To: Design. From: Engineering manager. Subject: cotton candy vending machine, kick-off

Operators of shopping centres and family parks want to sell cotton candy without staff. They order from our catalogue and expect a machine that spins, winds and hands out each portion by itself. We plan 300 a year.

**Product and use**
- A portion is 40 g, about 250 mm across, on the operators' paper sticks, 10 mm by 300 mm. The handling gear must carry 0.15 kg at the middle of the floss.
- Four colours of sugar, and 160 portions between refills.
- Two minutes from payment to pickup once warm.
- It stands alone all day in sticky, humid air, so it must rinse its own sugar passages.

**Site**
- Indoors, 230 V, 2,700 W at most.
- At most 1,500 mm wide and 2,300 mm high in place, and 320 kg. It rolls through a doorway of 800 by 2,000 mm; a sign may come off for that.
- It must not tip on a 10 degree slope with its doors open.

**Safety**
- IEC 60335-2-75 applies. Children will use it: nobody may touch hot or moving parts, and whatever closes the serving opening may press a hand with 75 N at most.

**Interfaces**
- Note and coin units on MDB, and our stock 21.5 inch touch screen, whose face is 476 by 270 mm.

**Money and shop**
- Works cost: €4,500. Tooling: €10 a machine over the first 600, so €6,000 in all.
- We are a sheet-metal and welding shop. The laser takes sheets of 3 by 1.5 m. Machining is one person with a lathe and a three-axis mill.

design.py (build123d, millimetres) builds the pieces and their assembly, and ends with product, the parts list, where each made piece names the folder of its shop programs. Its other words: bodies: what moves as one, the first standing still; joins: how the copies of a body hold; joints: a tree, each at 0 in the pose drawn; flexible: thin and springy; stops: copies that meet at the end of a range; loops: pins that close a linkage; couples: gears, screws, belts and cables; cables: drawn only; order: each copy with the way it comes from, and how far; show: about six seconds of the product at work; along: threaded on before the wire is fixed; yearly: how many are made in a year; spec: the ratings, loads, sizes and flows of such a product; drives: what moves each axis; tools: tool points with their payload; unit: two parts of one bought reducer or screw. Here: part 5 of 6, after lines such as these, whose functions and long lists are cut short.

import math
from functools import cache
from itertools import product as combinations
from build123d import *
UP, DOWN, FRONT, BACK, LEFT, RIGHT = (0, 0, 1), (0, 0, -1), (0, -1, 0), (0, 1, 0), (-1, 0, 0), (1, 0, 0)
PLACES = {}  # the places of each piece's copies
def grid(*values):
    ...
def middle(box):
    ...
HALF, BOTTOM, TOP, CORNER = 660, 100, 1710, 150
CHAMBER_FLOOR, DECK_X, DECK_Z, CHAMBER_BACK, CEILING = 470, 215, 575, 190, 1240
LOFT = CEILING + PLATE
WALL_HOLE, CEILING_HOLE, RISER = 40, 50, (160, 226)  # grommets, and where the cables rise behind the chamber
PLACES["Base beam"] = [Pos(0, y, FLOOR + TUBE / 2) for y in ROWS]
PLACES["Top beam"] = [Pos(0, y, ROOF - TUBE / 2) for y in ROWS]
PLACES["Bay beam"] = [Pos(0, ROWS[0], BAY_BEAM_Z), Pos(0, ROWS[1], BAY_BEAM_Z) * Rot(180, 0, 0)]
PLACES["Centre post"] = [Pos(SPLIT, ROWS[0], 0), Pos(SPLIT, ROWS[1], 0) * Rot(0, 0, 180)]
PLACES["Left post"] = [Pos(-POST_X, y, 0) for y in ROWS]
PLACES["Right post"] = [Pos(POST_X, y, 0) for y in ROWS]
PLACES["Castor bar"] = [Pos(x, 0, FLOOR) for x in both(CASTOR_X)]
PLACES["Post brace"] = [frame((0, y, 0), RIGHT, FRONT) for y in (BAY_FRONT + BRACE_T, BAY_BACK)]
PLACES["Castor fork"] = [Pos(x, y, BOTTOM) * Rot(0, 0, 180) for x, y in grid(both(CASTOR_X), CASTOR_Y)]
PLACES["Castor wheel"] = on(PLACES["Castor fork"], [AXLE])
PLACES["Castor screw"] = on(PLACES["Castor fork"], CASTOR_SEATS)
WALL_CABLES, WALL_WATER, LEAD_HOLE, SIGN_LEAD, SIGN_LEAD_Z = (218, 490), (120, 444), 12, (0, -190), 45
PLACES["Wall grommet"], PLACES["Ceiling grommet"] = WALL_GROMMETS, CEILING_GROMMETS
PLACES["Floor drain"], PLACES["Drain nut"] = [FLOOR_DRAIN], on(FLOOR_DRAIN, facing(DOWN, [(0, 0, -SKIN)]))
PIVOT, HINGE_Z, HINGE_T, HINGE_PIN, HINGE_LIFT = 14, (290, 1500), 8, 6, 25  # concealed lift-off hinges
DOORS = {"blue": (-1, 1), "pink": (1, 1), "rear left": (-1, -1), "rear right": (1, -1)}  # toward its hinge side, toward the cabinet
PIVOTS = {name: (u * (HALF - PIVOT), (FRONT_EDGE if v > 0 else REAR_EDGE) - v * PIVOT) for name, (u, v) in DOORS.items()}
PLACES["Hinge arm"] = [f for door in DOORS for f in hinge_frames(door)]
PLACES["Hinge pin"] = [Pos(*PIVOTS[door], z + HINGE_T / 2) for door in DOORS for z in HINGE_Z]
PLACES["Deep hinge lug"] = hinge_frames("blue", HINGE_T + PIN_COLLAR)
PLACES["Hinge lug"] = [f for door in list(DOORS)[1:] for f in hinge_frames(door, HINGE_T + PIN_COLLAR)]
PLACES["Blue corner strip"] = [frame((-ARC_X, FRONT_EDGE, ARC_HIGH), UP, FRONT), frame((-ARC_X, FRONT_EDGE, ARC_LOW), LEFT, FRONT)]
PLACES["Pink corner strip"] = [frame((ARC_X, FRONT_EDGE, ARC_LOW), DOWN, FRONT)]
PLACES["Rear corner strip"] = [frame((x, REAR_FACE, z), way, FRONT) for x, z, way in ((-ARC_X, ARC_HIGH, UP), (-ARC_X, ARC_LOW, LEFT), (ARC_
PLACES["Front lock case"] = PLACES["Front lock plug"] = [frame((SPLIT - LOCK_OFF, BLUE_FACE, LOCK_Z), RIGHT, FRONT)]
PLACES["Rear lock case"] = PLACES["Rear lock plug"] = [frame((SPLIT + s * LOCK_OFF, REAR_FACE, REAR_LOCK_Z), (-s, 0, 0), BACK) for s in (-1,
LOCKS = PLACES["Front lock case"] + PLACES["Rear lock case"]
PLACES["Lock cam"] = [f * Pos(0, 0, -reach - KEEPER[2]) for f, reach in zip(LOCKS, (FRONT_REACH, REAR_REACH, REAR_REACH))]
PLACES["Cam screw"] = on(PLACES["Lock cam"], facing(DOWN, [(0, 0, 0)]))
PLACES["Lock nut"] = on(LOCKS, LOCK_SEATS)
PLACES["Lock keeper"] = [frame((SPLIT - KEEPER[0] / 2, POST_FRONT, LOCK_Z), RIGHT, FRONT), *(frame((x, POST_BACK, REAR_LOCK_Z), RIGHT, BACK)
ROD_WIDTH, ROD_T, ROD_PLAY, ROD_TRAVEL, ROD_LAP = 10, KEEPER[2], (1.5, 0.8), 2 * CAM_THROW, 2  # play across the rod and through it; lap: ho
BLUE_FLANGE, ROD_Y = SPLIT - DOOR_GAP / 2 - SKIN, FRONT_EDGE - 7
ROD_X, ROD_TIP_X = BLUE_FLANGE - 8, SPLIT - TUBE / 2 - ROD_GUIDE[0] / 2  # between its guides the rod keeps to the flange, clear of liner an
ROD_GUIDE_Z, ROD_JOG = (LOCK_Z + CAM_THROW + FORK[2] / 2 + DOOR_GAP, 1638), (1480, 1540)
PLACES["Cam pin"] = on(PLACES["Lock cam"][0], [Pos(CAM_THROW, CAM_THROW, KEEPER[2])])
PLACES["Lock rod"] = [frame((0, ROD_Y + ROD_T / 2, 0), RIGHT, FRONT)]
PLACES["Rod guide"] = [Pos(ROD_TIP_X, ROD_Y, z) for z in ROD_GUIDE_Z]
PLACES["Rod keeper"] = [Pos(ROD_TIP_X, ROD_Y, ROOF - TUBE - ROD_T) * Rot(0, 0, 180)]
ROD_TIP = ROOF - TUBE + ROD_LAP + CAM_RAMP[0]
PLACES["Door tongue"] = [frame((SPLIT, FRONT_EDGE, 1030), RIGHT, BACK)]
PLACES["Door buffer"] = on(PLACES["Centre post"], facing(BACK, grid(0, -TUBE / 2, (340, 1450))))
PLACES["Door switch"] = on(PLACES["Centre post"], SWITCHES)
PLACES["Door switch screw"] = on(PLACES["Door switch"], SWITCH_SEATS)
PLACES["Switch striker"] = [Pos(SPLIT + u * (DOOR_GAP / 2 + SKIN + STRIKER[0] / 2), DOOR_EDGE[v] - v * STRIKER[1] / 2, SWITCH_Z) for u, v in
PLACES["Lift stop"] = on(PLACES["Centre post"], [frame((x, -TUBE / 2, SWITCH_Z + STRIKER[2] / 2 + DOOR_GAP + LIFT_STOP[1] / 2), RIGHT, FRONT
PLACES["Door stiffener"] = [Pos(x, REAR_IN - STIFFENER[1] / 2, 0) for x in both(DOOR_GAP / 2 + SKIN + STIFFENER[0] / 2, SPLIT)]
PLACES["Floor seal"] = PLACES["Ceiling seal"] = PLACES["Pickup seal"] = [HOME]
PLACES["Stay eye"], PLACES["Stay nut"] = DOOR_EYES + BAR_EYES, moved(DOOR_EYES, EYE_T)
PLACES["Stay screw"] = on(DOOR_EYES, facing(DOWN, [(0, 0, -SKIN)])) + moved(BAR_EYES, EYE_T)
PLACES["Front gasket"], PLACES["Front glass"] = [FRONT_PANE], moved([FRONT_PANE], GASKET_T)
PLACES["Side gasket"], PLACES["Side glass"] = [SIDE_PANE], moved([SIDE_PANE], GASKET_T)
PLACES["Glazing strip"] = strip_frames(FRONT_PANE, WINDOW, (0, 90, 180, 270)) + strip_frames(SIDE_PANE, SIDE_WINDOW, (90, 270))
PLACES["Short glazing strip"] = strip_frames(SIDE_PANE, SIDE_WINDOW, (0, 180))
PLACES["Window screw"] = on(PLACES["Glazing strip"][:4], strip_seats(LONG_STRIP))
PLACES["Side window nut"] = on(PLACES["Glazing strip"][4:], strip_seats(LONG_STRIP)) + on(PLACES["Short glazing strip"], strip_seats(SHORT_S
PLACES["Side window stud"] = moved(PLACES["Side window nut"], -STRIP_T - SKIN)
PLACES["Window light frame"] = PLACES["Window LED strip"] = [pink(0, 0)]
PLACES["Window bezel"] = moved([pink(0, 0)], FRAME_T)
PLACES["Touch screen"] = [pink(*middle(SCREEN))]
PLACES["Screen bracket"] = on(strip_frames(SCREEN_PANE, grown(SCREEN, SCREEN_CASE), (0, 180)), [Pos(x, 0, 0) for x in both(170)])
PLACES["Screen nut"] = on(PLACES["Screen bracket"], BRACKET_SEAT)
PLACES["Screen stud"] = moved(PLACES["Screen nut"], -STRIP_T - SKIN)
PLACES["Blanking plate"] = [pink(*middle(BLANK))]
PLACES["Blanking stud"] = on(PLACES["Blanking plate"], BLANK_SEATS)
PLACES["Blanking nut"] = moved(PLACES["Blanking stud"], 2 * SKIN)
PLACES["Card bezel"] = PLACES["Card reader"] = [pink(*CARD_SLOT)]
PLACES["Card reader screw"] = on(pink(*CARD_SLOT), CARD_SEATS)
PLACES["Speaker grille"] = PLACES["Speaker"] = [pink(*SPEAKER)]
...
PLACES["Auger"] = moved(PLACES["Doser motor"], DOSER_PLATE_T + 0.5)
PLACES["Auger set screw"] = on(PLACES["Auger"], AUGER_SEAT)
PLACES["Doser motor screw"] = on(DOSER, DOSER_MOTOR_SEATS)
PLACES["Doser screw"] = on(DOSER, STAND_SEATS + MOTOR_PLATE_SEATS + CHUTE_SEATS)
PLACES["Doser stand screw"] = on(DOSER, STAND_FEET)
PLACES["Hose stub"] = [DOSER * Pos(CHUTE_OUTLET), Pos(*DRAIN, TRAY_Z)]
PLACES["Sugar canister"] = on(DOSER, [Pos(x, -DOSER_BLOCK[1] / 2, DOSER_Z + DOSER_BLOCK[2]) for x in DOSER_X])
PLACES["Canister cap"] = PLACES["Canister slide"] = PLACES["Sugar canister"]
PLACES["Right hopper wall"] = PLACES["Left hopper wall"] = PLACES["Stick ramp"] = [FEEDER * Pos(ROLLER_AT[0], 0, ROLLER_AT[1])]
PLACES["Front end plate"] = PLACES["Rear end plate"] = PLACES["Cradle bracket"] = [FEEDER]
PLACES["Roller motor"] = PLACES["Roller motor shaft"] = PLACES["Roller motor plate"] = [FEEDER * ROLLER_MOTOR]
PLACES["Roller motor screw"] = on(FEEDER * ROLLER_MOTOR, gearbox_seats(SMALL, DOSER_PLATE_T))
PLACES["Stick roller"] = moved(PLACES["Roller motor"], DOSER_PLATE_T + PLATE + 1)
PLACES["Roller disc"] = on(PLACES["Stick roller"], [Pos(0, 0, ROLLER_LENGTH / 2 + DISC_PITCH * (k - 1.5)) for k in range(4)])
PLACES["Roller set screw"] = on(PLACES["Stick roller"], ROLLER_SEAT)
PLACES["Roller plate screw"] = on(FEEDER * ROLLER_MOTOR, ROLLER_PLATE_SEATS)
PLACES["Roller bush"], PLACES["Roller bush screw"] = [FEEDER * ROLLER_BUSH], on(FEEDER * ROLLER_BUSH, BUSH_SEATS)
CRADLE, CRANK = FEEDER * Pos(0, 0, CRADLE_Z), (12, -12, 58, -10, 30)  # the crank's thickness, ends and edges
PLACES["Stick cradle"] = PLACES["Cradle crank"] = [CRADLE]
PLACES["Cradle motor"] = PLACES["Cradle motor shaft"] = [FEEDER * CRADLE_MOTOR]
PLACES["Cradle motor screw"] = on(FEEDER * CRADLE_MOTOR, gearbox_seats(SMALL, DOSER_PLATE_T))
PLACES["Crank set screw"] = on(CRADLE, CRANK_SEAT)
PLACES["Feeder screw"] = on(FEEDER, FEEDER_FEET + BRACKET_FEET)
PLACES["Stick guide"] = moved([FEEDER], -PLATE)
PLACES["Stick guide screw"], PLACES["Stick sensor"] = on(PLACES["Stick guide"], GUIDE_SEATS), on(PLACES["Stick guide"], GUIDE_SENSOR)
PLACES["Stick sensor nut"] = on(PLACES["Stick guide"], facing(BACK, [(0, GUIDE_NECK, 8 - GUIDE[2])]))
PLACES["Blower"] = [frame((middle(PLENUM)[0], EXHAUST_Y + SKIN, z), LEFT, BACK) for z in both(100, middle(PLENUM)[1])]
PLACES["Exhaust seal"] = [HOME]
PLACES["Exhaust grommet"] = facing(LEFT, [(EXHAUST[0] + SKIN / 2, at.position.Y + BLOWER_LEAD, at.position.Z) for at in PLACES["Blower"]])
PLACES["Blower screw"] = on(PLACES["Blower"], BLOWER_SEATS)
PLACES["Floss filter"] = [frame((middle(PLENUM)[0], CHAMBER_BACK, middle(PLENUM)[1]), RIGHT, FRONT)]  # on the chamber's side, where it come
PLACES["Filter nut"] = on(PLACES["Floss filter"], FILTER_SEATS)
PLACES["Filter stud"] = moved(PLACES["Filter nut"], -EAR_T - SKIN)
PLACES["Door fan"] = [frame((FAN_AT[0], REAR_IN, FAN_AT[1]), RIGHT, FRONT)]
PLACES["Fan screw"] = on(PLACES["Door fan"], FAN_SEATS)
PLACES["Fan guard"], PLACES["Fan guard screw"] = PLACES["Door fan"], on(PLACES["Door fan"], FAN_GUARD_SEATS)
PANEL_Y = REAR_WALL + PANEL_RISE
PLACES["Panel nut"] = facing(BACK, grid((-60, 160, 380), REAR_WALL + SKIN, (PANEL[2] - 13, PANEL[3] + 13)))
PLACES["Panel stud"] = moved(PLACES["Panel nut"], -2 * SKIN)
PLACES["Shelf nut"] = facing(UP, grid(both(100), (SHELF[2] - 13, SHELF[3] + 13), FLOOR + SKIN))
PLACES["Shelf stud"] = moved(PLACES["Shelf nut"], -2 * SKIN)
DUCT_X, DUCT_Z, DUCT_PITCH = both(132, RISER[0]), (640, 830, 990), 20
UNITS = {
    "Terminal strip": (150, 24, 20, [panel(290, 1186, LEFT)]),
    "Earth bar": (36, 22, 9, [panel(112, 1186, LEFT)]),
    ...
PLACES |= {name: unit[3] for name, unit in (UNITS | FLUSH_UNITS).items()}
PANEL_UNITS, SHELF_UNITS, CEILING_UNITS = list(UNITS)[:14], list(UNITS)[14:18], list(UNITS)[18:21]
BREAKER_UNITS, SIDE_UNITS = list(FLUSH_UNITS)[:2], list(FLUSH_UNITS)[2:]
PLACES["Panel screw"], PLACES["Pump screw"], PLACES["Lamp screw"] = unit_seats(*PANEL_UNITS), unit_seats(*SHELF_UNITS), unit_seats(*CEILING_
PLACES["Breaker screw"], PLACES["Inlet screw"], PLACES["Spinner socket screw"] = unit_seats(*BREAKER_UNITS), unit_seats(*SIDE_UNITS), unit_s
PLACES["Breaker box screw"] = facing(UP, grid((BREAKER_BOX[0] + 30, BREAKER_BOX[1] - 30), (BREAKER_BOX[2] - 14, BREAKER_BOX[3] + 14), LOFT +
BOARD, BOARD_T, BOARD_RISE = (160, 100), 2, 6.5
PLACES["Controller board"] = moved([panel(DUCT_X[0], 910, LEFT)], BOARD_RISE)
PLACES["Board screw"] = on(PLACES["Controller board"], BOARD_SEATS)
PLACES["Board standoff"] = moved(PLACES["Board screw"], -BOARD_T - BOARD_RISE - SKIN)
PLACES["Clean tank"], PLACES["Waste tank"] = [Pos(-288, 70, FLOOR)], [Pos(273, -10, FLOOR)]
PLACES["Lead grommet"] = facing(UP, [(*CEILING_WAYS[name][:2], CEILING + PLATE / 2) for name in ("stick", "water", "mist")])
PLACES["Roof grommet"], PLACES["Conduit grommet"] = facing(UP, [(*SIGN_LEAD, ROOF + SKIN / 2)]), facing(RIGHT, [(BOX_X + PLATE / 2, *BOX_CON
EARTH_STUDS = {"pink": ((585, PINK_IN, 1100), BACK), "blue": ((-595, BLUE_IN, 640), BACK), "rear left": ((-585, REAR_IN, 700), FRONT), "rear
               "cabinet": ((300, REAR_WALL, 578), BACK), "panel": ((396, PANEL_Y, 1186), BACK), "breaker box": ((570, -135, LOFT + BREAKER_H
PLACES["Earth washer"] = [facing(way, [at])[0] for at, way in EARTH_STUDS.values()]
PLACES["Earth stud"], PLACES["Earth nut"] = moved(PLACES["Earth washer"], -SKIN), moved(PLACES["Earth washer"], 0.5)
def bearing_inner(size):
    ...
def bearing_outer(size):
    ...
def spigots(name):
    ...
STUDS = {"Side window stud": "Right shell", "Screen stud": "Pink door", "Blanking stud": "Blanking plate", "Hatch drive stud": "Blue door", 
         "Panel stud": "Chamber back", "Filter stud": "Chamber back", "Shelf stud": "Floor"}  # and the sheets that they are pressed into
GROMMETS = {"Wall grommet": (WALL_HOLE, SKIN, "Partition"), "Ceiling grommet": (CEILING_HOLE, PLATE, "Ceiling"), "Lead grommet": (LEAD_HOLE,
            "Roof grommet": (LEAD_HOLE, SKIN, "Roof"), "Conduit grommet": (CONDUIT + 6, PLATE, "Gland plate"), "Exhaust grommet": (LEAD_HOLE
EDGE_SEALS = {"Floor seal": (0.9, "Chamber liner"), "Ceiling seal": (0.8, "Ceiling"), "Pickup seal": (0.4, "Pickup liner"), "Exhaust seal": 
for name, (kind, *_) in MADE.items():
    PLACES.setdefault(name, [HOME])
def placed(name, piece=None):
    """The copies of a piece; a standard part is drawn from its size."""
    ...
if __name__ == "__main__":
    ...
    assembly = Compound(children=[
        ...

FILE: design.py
        *placed("Roller bush screw"),  # Roller bush screw
        *placed("Roller plate screw"),  # Roller plate screw
        *placed("Stick guide screw"),  # Stick guide screw
        *placed("Side window nut"),  # Side window nut
        *placed("Screen nut"),  # Screen nut
        *placed("Blanking nut"),  # Blanking nut
        *placed("Hatch drive nut"),  # Hatch drive nut
        *placed("Hatch rail nut"),  # Hatch rail nut
        *placed("Payment nut"),  # Payment nut
        *placed("Coin acceptor nut"),  # Coin acceptor nut
        *placed("Lock nut"),  # Lock nut
        *placed("Panel nut"),  # Panel nut
        *placed("Shelf nut"),  # Shelf nut
        *placed("Earth nut"),  # Earth nut
        *placed("Castor screw"),  # Castor screw
        *placed("Door switch screw"),  # Door switch screw
        *placed("Tray screw"),  # Tray screw
        *placed("Card reader screw"),  # Card reader screw
        *placed("Spinner socket screw"),  # Spinner socket screw
        *placed("Guard screw"),  # Guard screw
        *placed("Cam screw"),  # Cam screw
        *placed("Door buffer"),  # Door buffer
        *placed("Speaker screw"),  # Speaker screw
        *placed("Hatch motor screw"),  # Hatch motor screw
        *placed("Hatch pulley screw"),  # Hatch pulley screw
        *placed("Idler screw"),  # Idler screw
        *placed("Idler nut"),  # Idler nut
        *placed("Belt clamp screw"),  # Belt clamp screw
        *placed("Hatch magnet"),  # Hatch magnet
        *placed("Home magnet"),  # Home magnet
        *placed("Sign foot screw"),  # Sign foot screw
        *placed("Sign foot nut"),  # Sign foot nut
        *placed("Shoulder gearbox screw"),  # Shoulder gearbox screw
        *placed("Joint gearbox screw"),  # Joint gearbox screw
        *placed("Shoulder end screw"),  # Shoulder end screw
        *placed("Joint end screw"),  # Joint end screw
        *placed("Shoulder stop pin"),  # Shoulder stop pin
        *placed("Joint stop pin"),  # Joint stop pin
        *placed("Base plate screw"),  # Base plate screw
        *placed("Base plate nut"),  # Base plate nut
        *placed("Cap screw"),  # Cap screw
        *placed("Pod screw"),  # Pod screw
        *placed("Twirl motor screw"),  # Twirl motor screw
        *placed("Spindle set screw"),  # Spindle set screw
        *placed("Socket set screw"),  # Socket set screw
        *placed("Grip spring screw"),  # Grip spring screw
        *placed("Block screw"),  # Block screw
        *placed("Cover screw"),  # Cover screw
        *placed("Hood screw"),  # Hood screw
        *placed("Blade screw"),  # Blade screw
        *placed("Nozzle nut"),  # Nozzle nut
        *placed("Stay screw"),  # Stay screw
        *placed("Stay nut"),  # Stay nut
        *placed("Hatch sensor nut"),  # Hatch sensor nut
        *placed("Hatch switch nut"),  # Hatch switch nut
        *placed("Stick sensor nut"),  # Stick sensor nut
        *placed("Rim screw"),  # Rim screw
        *placed("Rim standoff"),  # Rim standoff
        *placed("Ejector screw"),  # Ejector screw
        *placed("Mount nut"),  # Mount nut
        *placed("Spinner housing screw"),  # Spinner housing screw
        *placed("Spinner motor screw"),  # Spinner motor screw
        *placed("Pulley screw"),  # Pulley screw
        *placed("Heater plate screw"),  # Heater plate screw
        *placed("Heater screw"),  # Heater screw
        *placed("Cup screw"),  # Cup screw
        *placed("Lid screw"),  # Lid screw
        *placed("Deflector screw"),  # Deflector screw
        *placed("Auger set screw"),  # Auger set screw
        *placed("Doser motor screw"),  # Doser motor screw
        *placed("Doser screw"),  # Doser screw
        *placed("Roller motor screw"),  # Roller motor screw
        *placed("Roller set screw"),  # Roller set screw
        *placed("Cradle motor screw"),  # Cradle motor screw
        *placed("Crank set screw"),  # Crank set screw
        *placed("Board screw"),  # Board screw
        *placed("Board standoff"),  # Board standoff
        *placed("Shoulder bearing outer", bearing_outer("6002")),  # Shoulder bearing outer
        *placed("Shoulder bearing inner", bearing_inner("6002")),  # Shoulder bearing inner
        *placed("Joint bearing outer", bearing_outer("6801")),  # Joint bearing outer
        *placed("Joint bearing inner", bearing_inner("6801")),  # Joint bearing inner
        *placed("Spindle bearing outer", bearing_outer("6800")),  # Spindle bearing outer
        *placed("Spindle bearing inner", bearing_inner("6800")),  # Spindle bearing inner
        *placed("Spinner bearing outer", bearing_outer("6201")),  # Spinner bearing outer
        *placed("Spinner bearing inner", bearing_inner("6201")),  # Spinner bearing inner
        *placed("Side window stud"),  # Side window stud
        *placed("Screen stud"),  # Screen stud
        *placed("Blanking stud"),  # Blanking stud
        *placed("Hatch drive stud"),  # Hatch drive stud
        *placed("Hatch rail stud"),  # Hatch rail stud
        *placed("Payment stud"),  # Payment stud
        *placed("Panel stud"),  # Panel stud
        *placed("Filter stud"),  # Filter stud
        *placed("Shelf stud"),  # Shelf stud
        *placed("Earth stud"),  # Earth stud
    ])

# ================================================================ product
def every(*names):
    return [f"{name}-{k + 1}" for name in names for k in range(len(PLACES[name]))]


def some(name, *numbers):
    return [f"{name}-{k}" for k in numbers]


def share(name, k, count):
    """The k-th of count equal shares of a piece's copies."""
    copies = every(name)
    return copies[k * len(copies) // count:(k + 1) * len(copies) // count]


def joint_share(joint, *parts):
    if joint == "shoulder":
        return every(*(f"Shoulder {part}" for part in parts))
    return [copy for part in parts for copy in share(f"Joint {part}", joint == "wrist", 2)]


def place_of(copy):
    name, _, number = copy.rpartition("-")
    return PLACES[name][int(number) - 1]


def z_of(at, sign=1):
    return [round(sign * v, 4) for v in Plane(at).z_dir]


def listed(what):
    return every(what) if isinstance(what, str) else what


def put(what, way=None, travel=40, **more):
    return {"put": listed(what), **({"from": list(way), "travel": travel} if way else {}), **more}


def along(what, sign=1, travel=25):
    """Steps for copies that come in along their own z."""
    ways = {}
    for copy in listed(what):
        ways.setdefault(tuple(z_of(place_of(copy), sign)), []).append(copy)
    return [put(copies, way, travel) for way, copies in ways.items()]


def screws(*names):
    return [step for name in names for step in along(name, 1, 70 if "gearbox" in listed(name)[0] else 35)]


def singly(what, travel=35):
    return [step for copy in listed(what) for step in along([copy], 1, travel)]


def group(name, steps, way=None, travel=40, **more):
    return [{"group": name, "steps": steps}, put([f"@{name}"], way, travel, **more)]


def joined(how, what, *onto):
    return [[copy, other, how] for copy in listed(what) for others in onto for other in listed(others)]


def paired(how, what, onto):
    """Each copy to its share of the others."""
    many, few = listed(what), listed(onto)
    return [[copy, few[k * len(few) // len(many)], how] for k, copy in enumerate(many)]


def hinge(name, on_body, at, axis, **more):
    return {"name": name, "type": "hinge", "on": on_body, "moves": more.pop("moves", name), "at": [round(v, 3) for v in at], "axis": list(axis), **more}


def turning_parts(joint):
    k, sleeve = list(JOINTS).index(joint) + 1, ("sleeve",) * (JOINTS[joint] is SMALL)
    return [*joint_share(joint, "shaft", "spacer", *sleeve, "bearing inner", "end washer", "end screw"), f"{joint.capitalize()} output-1", f"Home magnet-{k}"]


def drive_parts(joint):
    return every(*(f"{joint.capitalize()} {part}" for part in ("gearbox", "motor", "encoder", "brake")))


def carried_parts(joint):
    k = list(JOINTS).index(joint)
    return [*joint_share(joint, "housing", "bearing outer", "seal", "gearbox screw", "stop pin"), *drive_parts(joint), f"Home sensor-{k + 1}", f"Drive pod-{k}", *share("Pod screw", k - 1, 2)]


def bearing_steps(outer, inner, way):
    return [put([o, i], way, 40) for o, i in zip(outer, inner)]


def drive_steps(joint):
    """Shaft, bearings and housing are pressed together first; the gearbox's keyed shaft slides in, and four screws draw all to the link."""
    name, k, case = joint.capitalize(), list(JOINTS).index(joint) + 1, joint_share(joint, "housing")
    near, far = bearing_steps(joint_share(joint, "bearing outer"), joint_share(joint, "bearing inner"), FRONT)
    cartridge = [far, near, put(case, BACK, 80)] if joint == "shoulder" else [far, put(joint_share(joint, "sleeve"), FRONT), put(case, FRONT, 80), near]
    steps = [put(joint_share(joint, "shaft")), *cartridge, put(drive_parts(joint) + every(f"{name} output", f"{name} rotor"), BACK)]
    return [put(joint_share(joint, "stop pin"), FRONT), put([f"Home sensor-{k}"], BACK), put(joint_share(joint, "seal"), FRONT), *group(f"{joint} drive", steps, BACK), *screws(joint_share(joint, "gearbox screw")),
            put(joint_share(joint, "spacer"), FRONT)]


def link_steps(joint, link_name, carries):
    k = list(JOINTS).index(joint)
    steps = [put(link_name), put([f"Home magnet-{k + 1}"], BACK), *drive_steps(carries), put([f"Drive pod-{k + 1}"], BACK, 150), *along(share("Pod screw", k, 2), 1, 155)]
    return [*group(link_name.lower(), steps, FRONT, 400), put(joint_share(joint, "end washer"), FRONT), *screws(joint_share(joint, "end screw")), put([f"Pivot cap-{k + 1}"], FRONT), *screws(share("Cap screw", k, 2))]


def lock_parts(k):
    return [f"{'Rear' if k else 'Front'} lock plug-{max(k, 1)}", f"Lock cam-{k + 1}", f"Cam screw-{k + 1}", *([] if k else every("Cam pin"))]


def lock_case_of(k):
    return f"{'Rear' if k else 'Front'} lock case-{max(k, 1)}"


def lock_steps(k):
    return [put([lock_case_of(k), lock_parts(k)[0]], z_of(LOCKS[k]), 90), *screws(share("Lock nut", k, 3))]


def cam_steps(*numbers):
    """A cam goes on once its door hangs, while that stands open."""
    return [*along(some("Lock cam", *numbers), -1), *screws(some("Cam screw", *numbers))]


def rod_steps():
    """While the blue door stands open, the rod is pushed up through its guides; the cam's pin then enters its fork and keeps it there."""
    drop = ROD_TIP - ROD_GUIDE_Z[1] + ROD_LAP
    return [put("Lock rod", path=[[0, 0, -drop], [0, 60, 0]]), *group("front cam", [put(["Lock cam-1"]), put("Cam pin", FRONT)], BACK), *screws(["Cam screw-1"])]


def door_fittings(name):
    k = list(DOORS).index(name) + 1
    return [f"Switch striker-{k}", f"Stay screw-{k}", f"Stay eye-{k}", f"Stay nut-{k}"]


def hang(name, steps):
    """A door goes on its pins while it stands ajar, clear of its lift stop."""
    (striker, screw, eye, nut), (u, inward) = door_fittings(name), DOORS[name]
    steps = [steps[0], put([striker], (0, inward, 0)), *steps[1:], *screws([screw], [eye], [nut])]
    return group(f"{name} door", steps, turn={"at": [*PIVOTS[name], 0], "axis": [0, 0, u * inward], "angle": 5}, path=[[0, 0, HINGE_LIFT], [0, -300 * inward, 0]])


STICK_WAY, AGAINST_STICK = z_of(TWIRL), z_of(TWIRL, -1)
ARM_BODY = {"shoulder": ("cabinet", "upper link"), "elbow": ("upper link", "forearm"), "wrist": ("forearm", "hand")}
LOCK_DOORS = ("blue", "rear left", "rear right")

bodies = {
    "cabinet": every("Floor"),
    "upper link": ["Upper link-1", "Pivot cap-1", *share("Cap screw", 0, 2), *turning_parts("shoulder"), *carried_parts("elbow")],
    "forearm": ["Forearm-1", "Pivot cap-2", *share("Cap screw", 1, 2), *turning_parts("elbow"), *carried_parts("wrist")],
    "hand": [*turning_parts("wrist"), *every("Wrist plate", "Spindle block", "Twirl motor", "Twirl motor screw", "Spindle bearing outer", "Block screw", "Spindle cover", "Cover screw", "Cable hood", "Hood screw", "Cable bush")],
    "twirl": every("Spindle", "Twirl rotor", "Spindle bearing inner", "Spindle set screw", "Stick socket", "Socket set screw", "Grip spring", "Grip spring screw"),
    **{f"{joint} rotor": every(f"{joint.capitalize()} rotor") for joint in JOINTS},
    "spinner": [*every("Spinner spindle", "Spinner bearing inner", "Inner bearing spacer", "Pulley spacer", "Spindle pulley", "Head cup", "Cup screw", "Head lid", "Lid screw", "Sugar deflector", "Deflector screw"), "Pulley screw-1"],
    "spinner rotor": ["Spinner rotor-1", "Motor pulley-1", "Pulley screw-2"],
    **{f"doser {k}": [f"Auger-{k}", f"Auger set screw-{k}", f"Doser motor shaft-{k}"] for k in range(1, 5)},
    **{f"canister slide {k}": [f"Canister slide-{k}"] for k in range(1, 5)},
    "stick roller": every("Stick roller", "Roller disc", "Roller set screw", "Roller motor shaft"),
    "cradle": every("Stick cradle", "Cradle crank", "Crank set screw", "Cradle motor shaft"),
    "blue door": [*every("Blue door", "Blue corner strip", "Deep hinge lug", "Rod guide", "Hatch rail", "Hatch rail stud", "Hatch rail nut", "Hatch stop", "Hatch light frame", "Hatch LED strip", "Hatch bezel", "Hatch frame screw", "Hatch drive bracket", "Hatch drive stud",
                         "Hatch drive nut", "Hatch motor", "Hatch motor screw", "Hatch idler hub", "Idler screw", "Idler nut", "Hatch belt", "Hatch sensor", "Hatch sensor nut", "Hatch switch", "Hatch switch nut", "Note acceptor", "Coin acceptor", "Cash box",
                         "Payment stud", "Payment nut", "Coin acceptor nut"), lock_case_of(0), *share("Lock nut", 0, 3), "Earth stud-2", "Earth washer-2", "Earth nut-2"],
    "pink door": [*every("Pink door", "Pink corner strip", "Door tongue", "Front gasket", "Front glass", "Window screw", "Window light frame", "Window LED strip", "Window bezel", "Touch screen", "Screen bracket", "Screen stud",
                         "Screen nut", "Blanking plate", "Blanking stud", "Blanking nut", "Card bezel", "Card reader", "Card reader screw", "Speaker", "Speaker grille", "Speaker screw", "Emblem flower",
                         "Emblem diffuser", "Emblem lamp"), *some("Glazing strip", 1, 2, 3, 4), *share("Hinge lug", 0, 3), "Earth stud-1", "Earth washer-1", "Earth nut-1"],
    "rear left door": ["Rear left door-1", "Door stiffener-1", *some("Rear corner strip", 1, 2), *share("Hinge lug", 1, 3), lock_case_of(1), *share("Lock nut", 1, 3), "Earth stud-3", "Earth washer-3", "Earth nut-3"],
    "rear right door": ["Rear right door-1", "Door stiffener-2", "Rear corner strip-3", *share("Hinge lug", 2, 3), lock_case_of(2), *share("Lock nut", 2, 3), *every("Door fan", "Fan screw", "Fan guard", "Fan guard screw"), "Earth stud-4", "Earth washer-4", "Earth nut-4"],
    **{f"{name} lock": lock_parts(k) for k, name in enumerate(LOCK_DOORS)},
    "lock rod": every("Lock rod"),
    "hatch": every("Hatch panel", "Safety edge", "Belt clamp", "Belt clamp screw", "Hatch magnet"),
    "hatch pulley": every("Hatch pulley", "Hatch pulley screw", "Hatch motor shaft"),
    "hatch idler": every("Hatch idler"),
    **{f"castor {k}": [f"Castor wheel-{k}"] for k in range(1, 5)},
}
for name in DOORS:
    bodies[f"{name} door"] += door_fittings(name)

# The doors' ranges end where hinge arm and door would meet
DOOR_OPEN = {"blue": 97, "pink": 107, "rear left": 107, "rear right": 107}
DOOR_AFTER = {"blue": {"blue lock": 90}, "pink": {"blue lock": 90, "blue door": 90}, "rear left": {"rear left lock": 90}, "rear right": {"rear right lock": 90}}
joints = [
    *(hinge(joint, ARM_BODY[joint][0], CARRIER[joint].position, FRONT, moves=ARM_BODY[joint][1], range=[end - POSE[joint] for end in RANGE[joint]]) for joint in JOINTS),
    hinge("twirl", "hand", TWIRL.position, STICK_WAY),
    *(hinge(f"{joint} rotor", ARM_BODY[joint][0], CARRIER[joint].position, FRONT) for joint in JOINTS),
    hinge("spinner", "cabinet", MODULE.position, UP), hinge("spinner rotor", "cabinet", SPINNER_MOTOR.position, UP),
    *(hinge(f"doser {k + 1}", "cabinet", at.position, FRONT) for k, at in enumerate(PLACES["Auger"])),
    *({"name": f"canister slide {k}", "type": "slide", "on": "cabinet", "moves": f"canister slide {k}", "at": list(at.position), "axis": BACK, "range": [0, SLIDE_TRAVEL], "holds_by": [f"Sugar canister-{k}", f"Canister slide-{k}"]}
      for k, at in enumerate(PLACES["Canister slide"], 1)),
    hinge("stick roller", "cabinet", PLACES["Stick roller"][0].position, BACK), hinge("cradle", "cabinet", CRADLE.position, RIGHT, range=[0, 90]),
    *(hinge(f"{name} door", "cabinet", (*PIVOTS[name], HINGE_Z[0]), (0, 0, u * v), range=[0, DOOR_OPEN[name]], after=DOOR_AFTER[name], lifts_off=True) for name, (u, v) in DOORS.items()),
    *(hinge(f"{name} lock", f"{name} door", LOCKS[k].position, FRONT if k == 1 else BACK, range=[0, 90], holds_by=[lock_case_of(k), lock_parts(k)[0]]) for k, name in enumerate(LOCK_DOORS)),
    {"name": "lock rod", "type": "slide", "on": "blue door", "moves": "lock rod", "at": [ROD_TIP_X, ROD_Y, ROD_GUIDE_Z[0]], "axis": DOWN, "range": [0, ROD_TRAVEL]},
    {"name": "hatch", "type": "slide", "on": "blue door", "moves": "hatch", "at": [middle(HATCH)[0], HATCH_Y, middle(HATCH)[1]], "axis": UP, "range": [0, HATCH_TRAVEL]},
    hinge("hatch pulley", "blue door", HATCH_MOTOR.position, BACK), hinge("hatch idler", "blue door", IDLER.position, BACK),
    *(hinge(f"castor {k + 1}", "cabinet", at.position, RIGHT) for k, at in enumerate(PLACES["Castor wheel"])),
]

# The screws of the arm, the feeders and the spinner, but for its head's, go in with thread locker, which is not listed
joins = [  # the cabinet is MIG stitch welded, the stainless pieces are TIG welded
    *joined("weld", "Base beam", "Floor", "Castor bar"), *joined("weld", "Castor bar", "Floor"), *paired("weld", "Centre post", "Base beam"), *paired("weld", "Top beam", "Centre post"),
    *joined("weld", "Partition", "Centre post", "Chamber liner", "Chamber back", "Pickup liner", "Ceiling", "Base box"), *joined("weld", "Chamber back", "Chamber liner", "Plenum", "Ceiling"),
    *joined("weld", "Base box", "Chamber liner"), *paired("weld", "Bay beam", "Centre post"), *paired("weld", "Bay beam", "Right post"), *paired("weld", "Top beam", "Right post"),
    *paired("weld", "Post brace", "Right post"), *joined("weld", "Post brace", ["Castor bar-2"]),
    *joined("weld", "Left post", "Ceiling", "Left shell"), *joined("weld", "Right post", "Ceiling", "Right shell"), *joined("weld", "Left shell", "Floor", "Roof", "Pickup liner"),
    *joined("weld", "Right shell", "Floor", "Roof", "Chamber liner"), *joined("weld", "Top beam", "Roof"), *joined("weld", "Spinner rail", "Bay beam"),
    ["Funnel bracket-1", "Spinner rail-2", "weld"], *paired("weld", "Hinge arm", ["Left post-1", "Right post-1", "Left post-2", "Right post-2"]), *paired("press", "Hinge pin", "Hinge arm"),
    *paired("weld", "Lock keeper", some("Centre post", 1, 2, 2)), *paired("glue", "Door buffer", "Centre post"), *paired("weld", "Switch striker", [f"{name.capitalize()} door-1" for name in DOORS]),
    *paired("weld", "Lift stop", "Centre post"), *paired("weld", "Door stiffener", every("Rear left door", "Rear right door")),
    *(join for how, strips in (("snap", GROMMETS), ("clamp", EDGE_SEALS)) for name, (*_, sheet) in strips.items() for join in joined(how, name, sheet)),
    *joined("weld", "Rod keeper", ["Centre post-1", "Top beam-1"]), *joined("press", "Cam pin", ["Lock cam-1"]),
    *joined("weld", "Blue door", "Blue corner strip", "Deep hinge lug", "Hatch stop", "Rod guide"), *joined("weld", "Pink door", "Pink corner strip", "Door tongue", share("Hinge lug", 0, 3)),
    *joined("weld", "Rear left door", some("Rear corner strip", 1, 2), share("Hinge lug", 1, 3)), *joined("weld", "Rear right door", ["Rear corner strip-3"], share("Hinge lug", 2, 3)),
    *(join for name, sheet in STUDS.items() for join in joined("press", name, sheet)),
    *paired("press", "Earth stud", every("Pink door", "Blue door", "Rear left door", "Rear right door", "Chamber back", "Electrical panel", "Breaker box")),
    *(join for name, sheet in (("Sign foot nut", "Roof"), ("Base plate nut", "Base box"), ("Rim standoff", "Chamber liner"), ("Board standoff", "Electrical panel"))
      for join in joined("press", name, sheet)),
    *(join for name, other in (("Front gasket", "Pink door"), ("Side gasket", "Right shell"), ("Window LED strip", "Window light frame"), ("Hatch LED strip", "Hatch light frame"), ("Window bezel", "Window light frame"),
                               ("Hatch bezel", "Hatch light frame"), ("Emblem diffuser", "Pink door"), ("Emblem flower", "Emblem diffuser"), ("Emblem lamp", "Emblem diffuser"), ("Sign face", "Sign body"),
                               ("Sign lamp", "Sign back"), ("Light box face", "Light box body"), ("Light box lamp", "Right shell"), ("Hatch magnet", "Belt clamp"), ("Safety edge", "Hatch panel")) for join in joined("glue", name, other)),
    *joined("glue", "Sign face", "Sign star", "Sign cloud", "Lilac drop", "Blue drop", "Pink drop"), *joined("weld", "Sign foot", "Sign back"),
    *joined("press", "Shoulder stop pin", "Base plate"), *paired("press", "Joint stop pin", every("Upper link", "Forearm")), *paired("glue", "Home magnet", every("Upper link", "Forearm", "Wrist plate")),
    *(join for kind in ("Shoulder", "Joint") for part, seat in (("bearing outer", "housing"), ("bearing inner", "shaft")) for join in paired("press", f"{kind} {part}", f"{kind} {seat}")),
    *joined("press", "Shoulder seal", "Base plate"), *paired("press", "Joint seal", every("Upper link", "Forearm")), *joined("press", "Spindle seal", "Seal housing"),
    *joined("press", "Cable bush", "Wrist plate"), *joined("press", "Spindle bearing outer", "Spindle block"), *joined("press", "Spindle bearing inner", "Spindle"),
    *joined("press", "Spinner bearing outer", "Spinner housing"), *joined("press", "Spinner bearing inner", "Spinner spindle"),
    *joined("weld", "Well rim", "Well skirt", "Outer sleeve"), *joined("weld", "Inner sleeve", "Heater plate"), *paired("weld", "Hose stub", every("Sugar chute", "Drip tray")), *joined("weld", "Sugar chute", "Chute plate"),
    *joined("weld", every("Right hopper wall", "Left hopper wall", "Stick ramp"), "Front end plate", "Rear end plate"), *joined("weld", "Roller disc", "Stick roller"), *joined("weld", "Cradle crank", "Stick cradle"),
    *joined("rests", "Sugar funnel", "Funnel bracket"), *joined("rests", "Sugar canister", "Doser block"), *joined("rests", every("Clean tank", "Waste tank"), "Floor"),
]

order = [
    # the cabinet is welded and coated
    put("Floor"), *along("Shelf stud", -1), put("Base beam", UP), put("Castor bar", UP), put("Centre post", UP), put("Partition", RIGHT),
    *group("liner", [put("Chamber liner"), *along("Rim standoff", -1, 45)], RIGHT),
    *group("back wall", [put("Chamber back"), *along(every("Panel stud", "Filter stud") + ["Earth stud-5"], -1), put("Plenum", BACK)], RIGHT),
    *group("base box", [put("Base box"), *along("Base plate nut")], RIGHT), put("Pickup liner", LEFT), put("Ceiling", UP, 500), put("Bay beam", RIGHT), put("Right post", RIGHT, 60), put("Post brace", RIGHT, 60), put("Left post", LEFT, 60),
    put("Spinner rail", FRONT, 600), put("Funnel bracket", RIGHT), put("Top beam", UP), put("Left shell", LEFT, 200),
    *group("right side", [put("Right shell"), *along("Side window stud", -1)], RIGHT, 200), *group("roof", [put("Roof"), *along("Sign foot nut")], UP),
    put(share("Hinge arm", 0, 2), FRONT, 80), put(share("Hinge arm", 1, 2), BACK, 80), put(["Lock keeper-1", "Rod keeper-1"], FRONT, 60), put(["Lock keeper-2"], BACK), put(["Lock keeper-3"], BACK), *along("Lift stop"), put("Hinge pin", UP),
    put(every("Castor fork", "Castor wheel"), DOWN), *screws("Castor screw", share("Stay eye", 1, 2), share("Stay screw", 1, 2)), *along("Door buffer", -1), *along("Door switch"), *screws("Door switch screw"),
    *(step for name in list(GROMMETS)[:4] for step in singly(name, 45)), *along(every(*SIDE_UNITS), 1, 60), *screws("Inlet screw"),
    put(every("Floor seal", "Ceiling seal", "Pickup seal"), FRONT), put("Floor drain", UP), put("Drain nut", DOWN),
    # the spinner and its well
    *group("drip tray", [put("Drip tray"), put(["Hose stub-2"], DOWN)], path=[[0, 0, -60], [0, -600, 0]]),
    *(put(share("Tray screw", k, 2), path=[[0, way, 0], [0, 0, 60]]) for k, way in enumerate((35, -35))), put("Rubber mount", UP),
    *group("spinner", [
        put("Module plate"), put("Spinner housing", UP), *screws("Spinner housing screw"), *bearing_steps(["Spinner bearing outer-1"], ["Spinner bearing inner-1"], UP),
        put("Outer bearing spacer", UP, 50), put("Inner bearing spacer", UP, 50), *bearing_steps(["Spinner bearing outer-2"], ["Spinner bearing inner-2"], UP),
        *group("heater", [put("Heater plate"), put("Inner sleeve", UP, 60), put("Ring heater", UP, 60), *screws("Heater screw")], UP), *screws("Heater plate screw"),
        put("Spinner spindle", UP, 110), put("Pulley spacer", DOWN), put("Spindle pulley", DOWN), put(every("Spinner motor", "Spinner rotor"), UP), *screws("Spinner motor screw"),
        put("Spinner socket", UP), *screws("Spinner socket screw"), put("Motor pulley", DOWN), *screws("Pulley screw"), put("Spinner belt", in_place="wound"),
        *group("guard", [put("Seal housing"), put("Spindle seal", DOWN), put("Ejector", DOWN), put("Belt guard", UP), *screws("Ejector screw")], DOWN, 40), *screws("Guard screw"), put("Head cup", UP), *screws("Cup screw"),
        *group("lid", [put("Head lid"), put("Sugar deflector", DOWN), *screws("Deflector screw")], UP), *screws("Lid screw"),
    ], path=[[0, 0, 43], [0, -600, 0]]), put("Mount nut", UP, 14), put("Sugar funnel", UP, 45),
    *group("well", [put("Well rim"), put("Outer sleeve", DOWN), put("Well skirt", DOWN)], path=[[0, 0, 130], [0, -450, 0]]), *screws("Rim screw"),
    # the loft
    *group("stick feeder", [
        put("Front end plate"), put("Right hopper wall", RIGHT), put("Left hopper wall", LEFT), put("Stick ramp", RIGHT), put("Rear end plate", BACK),
        *group("roller", [put("Stick roller"), *(put([copy], BACK, 300) for copy in every("Roller disc"))], (-0.5, 0, -0.8), 160),
        *group("roller drive", [put("Roller motor plate"), put(every("Roller motor", "Roller motor shaft"), FRONT), *screws("Roller motor screw")], FRONT),
        *screws("Roller plate screw"), put("Roller bush", BACK), *screws("Roller bush screw", "Roller set screw"),
    ], path=[[0, 0, 4], [0, 600, 0]]),
    *group("cradle", [
        put("Cradle bracket"), put(every("Cradle motor", "Cradle motor shaft"), RIGHT), *screws("Cradle motor screw"), *group("crank", [put("Stick cradle"), put("Cradle crank", RIGHT)], LEFT), *screws("Crank set screw"),
    ], path=[[0, 0, 4], [0, -600, 0]]), *singly("Feeder screw"),
    *group("breaker box", [put("Breaker box"), *along(["Earth stud-7"], -1), *screws(["Earth washer-7"], ["Earth nut-7"]), put(every(*BREAKER_UNITS), FRONT, 80), *screws("Breaker screw")], FRONT, 250), *singly("Breaker box screw"),
    *group("dosers", [
        put("Doser block"), put("Doser stand", DOWN), *screws(every("Doser screw")[:4]),
        *group("augers", [put("Doser motor plate"), put(every("Doser motor", "Doser motor shaft"), FRONT), *screws("Doser motor screw"), put("Auger", BACK), *singly("Auger set screw")], FRONT, 110),
        *screws(every("Doser screw")[4:7]), *group("chute", [put("Sugar chute"), put(["Hose stub-1"], DOWN), put("Chute plate", FRONT)], BACK), *screws(every("Doser screw")[7:]),
    ], path=[[0, 0, 5], [0, 400, 0]]), *screws("Doser stand screw"), put(every("Sugar canister", "Canister cap", "Canister slide"), path=[[0, 0, 9], [0, 300, 0]]),
    # the chamber and the arm
    put("Side gasket", LEFT, 60), put("Side glass", LEFT, 60), put(some("Glazing strip", 5, 6) + every("Short glazing strip"), LEFT, 60), *along("Side window nut", 1, 60),

    put("Light box lamp", RIGHT), *group("light box", [put("Light box body"), put("Light box face", RIGHT)], RIGHT), *along("Light box screw", 1, 60),
    put(every(*CEILING_UNITS), DOWN), *screws("Lamp screw"), *group("guide", [put("Stick guide"), *along("Stick sensor", -1), *screws("Stick sensor nut")], DOWN, 60), *along("Stick guide screw", 1, 70),
    put("Blade hanger", DOWN), *along("Hanger screw", 1, 70), *group("blade", [put("Shaping blade"), *along("Mist nozzle"), *screws("Nozzle nut")], FRONT), *screws("Blade screw"),
    *group("gland", [put("Gland plate"), *singly("Conduit grommet")], RIGHT), *screws("Gland plate screw"),
    *group("arm base", [put("Base plate"), *drive_steps("shoulder")], path=[[0, -202, 0], [60, 0, 0], [0, -300, 0]]), put("Base plate screw", path=[[0, -35, 0], [30, 0, 0]]),
    *link_steps("shoulder", "Upper link", "elbow"), *link_steps("elbow", "Forearm", "wrist"),
    *group("hand", [
        put("Wrist plate"), put(["Home magnet-3"], BACK), put("Cable bush", BACK),
        *group("spindle", [
            put("Spindle"), *(put([f"Spindle bearing {race}-{k}" for race in ("outer", "inner")], way) for k, way in ((1, AGAINST_STICK), (2, STICK_WAY))), put("Spindle block", STICK_WAY, 50),
            put(every("Twirl motor", "Twirl rotor"), AGAINST_STICK), *screws("Twirl motor screw", "Spindle set screw"),
            *group("socket", [put("Stick socket"), put("Grip spring", FRONT), *screws("Grip spring screw")], STICK_WAY), *screws("Socket set screw"),
        ], FRONT), *screws("Block screw"), put("Cable hood", BACK), *screws("Hood screw"),
    ], FRONT, 300), put(joint_share("wrist", "end washer"), FRONT), *screws(joint_share("wrist", "end screw")), put("Spindle cover", FRONT, 60), *screws("Cover screw"),
    # the rear bay and the base
    put("Floss filter", path=[[0, -60, 0], [0, 0, -100], [0, -450, 0]]), *screws("Filter nut"), *group("exhaust", [put("Exhaust duct"), *singly("Exhaust grommet"), put("Exhaust seal", BACK)], BACK, 120),
    put("Blower", BACK, 120), *along("Blower screw", 1, 110), *screws(["Earth washer-5"], ["Earth nut-5"]),
    *group("panel", [put("Electrical panel"), *along(every("Board standoff") + ["Earth stud-6"], -1), *screws(["Earth washer-6"], ["Earth nut-6"]), put(every(*PANEL_UNITS, "Controller board"), BACK), *screws("Panel screw", "Board screw")], BACK, 150), *screws("Panel nut"),
    *group("pumps", [put("Pump shelf"), put(every(*SHELF_UNITS), UP), *screws("Pump screw")], path=[[0, 0, 45], [0, -500, 0]]), *singly("Shelf nut", 50),
    put("Waste tank", path=[[0, 0, 42], [0, -500, 0]]), put("Clean tank", path=[[0, 0, 42], [0, 450, 0]]),
    # the doors
    *hang("pink", [
        put("Pink door"), put("Pink corner strip", BACK), put(share("Hinge lug", 0, 3), BACK), put("Door tongue", BACK), *along(every("Screen stud") + ["Earth stud-1"], -1), *screws(["Earth washer-1"], ["Earth nut-1"]),
        *group("window frame", [put("Window light frame"), put("Window LED strip", BACK), put("Window bezel", FRONT)], FRONT), put("Front gasket", BACK), put("Front glass", BACK),
        put(some("Glazing strip", 1, 2, 3, 4), BACK), *screws("Window screw"), put("Touch screen", BACK), put("Screen bracket", BACK), *screws("Screen nut"),
        *group("blank", [put("Blanking plate"), *along("Blanking stud", -1)], FRONT), *screws("Blanking nut"), put("Card bezel", FRONT), put("Card reader", BACK), *screws("Card reader screw"),
        put("Speaker", BACK), put("Speaker grille", FRONT), *screws("Speaker screw"), put("Emblem diffuser", BACK), put("Emblem flower", FRONT), put("Emblem lamp", BACK),
    ]),
    *hang("blue", [
        put("Blue door"), put("Blue corner strip", BACK, 60), put("Deep hinge lug", BACK, 60), put("Hatch stop", BACK, 60), put("Rod guide", BACK, 60),
        *along(every("Payment stud", "Hatch drive stud", "Hatch rail stud") + ["Earth stud-2"], -1), *screws(["Earth washer-2"], ["Earth nut-2"]),
        *group("hatch frame", [put("Hatch light frame"), put("Hatch LED strip", BACK), put("Hatch bezel", FRONT)], FRONT), *screws("Hatch frame screw"),
        *group("hatch", [put("Hatch panel"), put("Safety edge", DOWN), put(["Hatch rail-1"], LEFT), put(["Hatch rail-2"], RIGHT)], BACK, 60), *screws("Hatch rail nut"),
        *group("clamp", [put("Belt clamp"), put("Hatch magnet", BACK)], BACK), *screws("Belt clamp screw"),
        *group("hatch drive", [
            put("Hatch drive bracket"), put(every("Hatch sensor", "Hatch switch"), BACK), *screws("Hatch sensor nut", "Hatch switch nut"), put(every("Hatch motor", "Hatch motor shaft"), BACK), *screws("Hatch motor screw"), put("Hatch pulley", FRONT), *screws("Hatch pulley screw"),
            put(every("Hatch idler", "Hatch idler hub"), FRONT), *screws("Idler screw", "Idler nut"), put("Hatch belt", in_place="wound"),
        ], BACK, 60), *screws("Hatch drive nut"),
        put(every("Note acceptor", "Cash box"), BACK), *screws("Payment nut"), put("Coin acceptor", FRONT, 120), *screws("Coin acceptor nut"), *lock_steps(0),
    ]), *rod_steps(),
    *hang("rear left", [
        put("Rear left door"), put(some("Rear corner strip", 1, 2), FRONT), put(["Door stiffener-1"], FRONT), put(share("Hinge lug", 1, 3), FRONT),
        *along(["Earth stud-3"], -1), *screws(["Earth washer-3"], ["Earth nut-3"]), *lock_steps(1),
    ]),
    *hang("rear right", [
        put("Rear right door"), put(["Rear corner strip-3"], FRONT), put(["Door stiffener-2"], FRONT), put(share("Hinge lug", 2, 3), FRONT),
        *along(["Earth stud-4"], -1), *screws(["Earth washer-4"], ["Earth nut-4"]), *lock_steps(2), put("Door fan", FRONT), put("Fan guard", FRONT), *screws("Fan screw", "Fan guard screw"),
    ]), *cam_steps(2, 3),
    *group("sign", [
        put("Sign back"), put("Sign foot", BACK), put("Sign lamp", FRONT), put("Sign body", FRONT), *screws("Sign back screw"), put("Sign face", FRONT),
        put(every("Sign star", "Sign cloud", "Lilac drop", "Blue drop", "Pink drop"), FRONT),
    ], UP), *screws("Sign foot screw"),
]


# ================================================================ cables and hoses
_ = None  # in a way: a coordinate that stays as it is
LANES = [(5 * i, 5 * j, 5 * ((i + j) % 3 - 1)) for i, j in grid((-1, 0, 1), (-1, 0, 1))]
MAINS, EARTH, POWER, SIGNAL, HOSE = "black rubber", "green-yellow plastic", "#b0281e plastic", "grey plastic", "#dfe6ea plastic"
cables = []


class Trunk(tuple):
    """A stop that many cables share, each in its own lane."""


def trunk(*stops):
    return [Trunk(stop) for stop in stops]


def walked(way, lane):
    """The corners of a way, each with its body; a name among the stops says which body carries the next ones."""
    body, here, corners = "cabinet", (0, 0, 0), []
    for stop in way:
        if isinstance(stop, str):
            body = stop
        else:
            here = [old if new is None else new + shift * isinstance(stop, Trunk) for old, new, shift in zip(here, stop, lane)]
            corners.append((body, Vector(here)))
    return corners


def lay(d, finish, way, other=()):
    """A cable along a way and back along the other, less what the two share, with round bends."""
    lane, corners = LANES[len(cables) % len(LANES)], []
    for body, point in walked(way, lane) + walked(other, lane)[::-1]:
        while len(corners) > 1 and (corners[-1][1] - corners[-2][1]).cross(point - corners[-1][1]).length < 1e-3:
            corners.pop()
        if not corners or (point - corners[-1][1]).length > 1e-3:
            corners.append((body, point))
    runs = [b - a for (_, a), (_, b) in zip(corners, corners[1:])]
    through = [(*corners[0], runs[0])]
    for k, (body, point) in enumerate(corners[1:-1]):
        before, after = runs[k:k + 2]
        back = min(max(d, 3.6 * d * math.tan(math.radians(before.get_angle(after)) / 2)), before.length / (2 if k else 1) - 0.3, after.length / (2 if k < len(runs) - 2 else 1) - 0.3)
        through += [(body, point - before.normalized() * back, before), (body, point + after.normalized() * back, after)]
    loop(d, finish, *through, (*corners[-1], runs[-1]))


def loop(d, finish, *through):
    cables.append({"d": d, "finish": finish, "through": [[body, [round(v, 2) for v in point], [round(v, 3) for v in Vector(way).normalized()]] for body, point, way in through]})


def spot(name, x=0, y=0, z=0, copy=1):
    """A point given in a piece's own coordinates."""
    return tuple((PLACES[name][copy - 1] * Pos(x, y, z)).position)


def spigot(name, k):
    return spot(name, *spigots(name)[k], UNITS[name][2] + 12)


def port(name, x=0, y=0):
    return spot("Ejector", x, y, EJECTOR_PORTS[name])


TO_RISER = trunk((*RISER, _))
FROM_BEHIND = trunk((_, RISER[1], _), (RISER[0], _, _))
FROM_LOFT = trunk((205, _, _), (_, 100, _), (RISER[0], 160, _), (_, RISER[1], _))
LOFT_FLOOR, LOFT_ROW, HINGE_LINE, DOOR_ROW, LINTEL_ROW = LOFT + 33, -150, HALF - 22, 682, CEILING - 11
FROM_LEFT_BAY = trunk((_, *WALL_CABLES), (0, _, _)) + TO_RISER
FROM_PINK = trunk((HINGE_LINE, -284, _)) + ["cabinet"] + trunk((_, _, LOFT_FLOOR), (550, -236, _)) + FROM_LOFT
FROM_BLUE = trunk((-HINGE_LINE, -292, _)) + ["cabinet"] + trunk((_, _, WALL_CABLES[1]), (-582, -250, _)) + FROM_LEFT_BAY
FROM_REAR_LEFT = trunk((-HINGE_LINE, 308, _)) + ["cabinet"] + trunk((_, _, WALL_CABLES[1]), (-570, 270, _)) + FROM_LEFT_BAY
FROM_REAR_RIGHT = trunk((HINGE_LINE, 308, _)) + ["cabinet"] + trunk((_, _, 540), (570, 270, _), (300, _, _)) + TO_RISER
FROM_SHOULDER = trunk((_, RISER[1], _), (_, _, DUCT_Z[0]), (RISER[0], _, _))


def ducted(name, slot, end, copy=1):
    """From a terminal at a panel unit's upper (1) or lower (-1) end, through the duct's slot that lies so many from the unit's middle."""
    x, y, z = spot(name, copy=copy)
    length, height = (BOARD[1] - 6, BOARD_T + 2) if name == "Controller board" else (UNITS[name][0], 14)
    row = min((duct for duct in DUCT_Z if (duct - z) * end > 0), key=lambda duct: abs(duct - z))
    return [(x + slot * DUCT_PITCH, y + height, z + end * length / 2), *trunk((_, RISER[1], row), (RISER[0], _, _))]


def supply(name, z):
    x = spot(name, 0, UNITS[name][1] / 2)[0]
    return [(x, PANEL_Y + 13, z), *trunk((RISER[0], _, _))]


def strip(x):
    return [spot("Terminal strip", x, 12, 14), (_, _, CEILING - 16), *TO_RISER]


def earth_bar(k):
    return [spot("Earth bar", 7 * k, 11, 6), (_, _, CEILING - 16), *TO_RISER]


def earth(where):
    (x, y, z), way = EARTH_STUDS[where]
    onward = {"pink": FROM_PINK, "blue": FROM_BLUE, "rear left": FROM_REAR_LEFT, "rear right": FROM_REAR_RIGHT}.get(where)
    return [f"{where} door", (x + math.copysign(2, x), y + 6 * way[1], z), *onward] if onward else [(x, y + 8, z), *FROM_BEHIND]


def board(slot, end):
    return ducted("Controller board", slot, end)


def relay(end):
    return ducted("Relay module", 0.7 if len(cables) % 2 else -0.3, end)


def driver(k, slot, end):
    return ducted("Stepper driver", slot, end, k)


def fused(rail, end=1):
    return ducted("Fuse block", -0.5 if rail == "12 V" else 0, end, ("12 V", "24 V", "24 V cut").index(rail) + 1)


def spinner_socket(y):
    return [spot("Spinner socket", y, 13, 16), *trunk((260, _, _)), *FROM_BEHIND]


def inlet(x):
    return [spot("Mains inlet", x, 0, -45), *trunk((-560, _, _)), *FROM_LEFT_BAY]


def stop_button(x):
    return [spot("Stop button", x, 0, -45), *trunk((-560, _, _), (_, _, LOFT_FLOOR)), *FROM_LOFT]


def hatch_switch(x):
    return ["blue door", spot("Hatch switch", x, 0, -HATCH_SWITCH[1] + 4), (_, _, LINTEL_ROW), *FROM_BLUE]


def pod_nose(body, at, x, depth, way):
    return body, (at * Pos(x, 0, -depth)).position, way


EDGE_LOOP = (HATCH[0] + 5, HATCH[0] - 19, CLAMP_BACK, 990)  # the safety edge's lead hangs in a loop: its two legs, its plane and its clip on the door
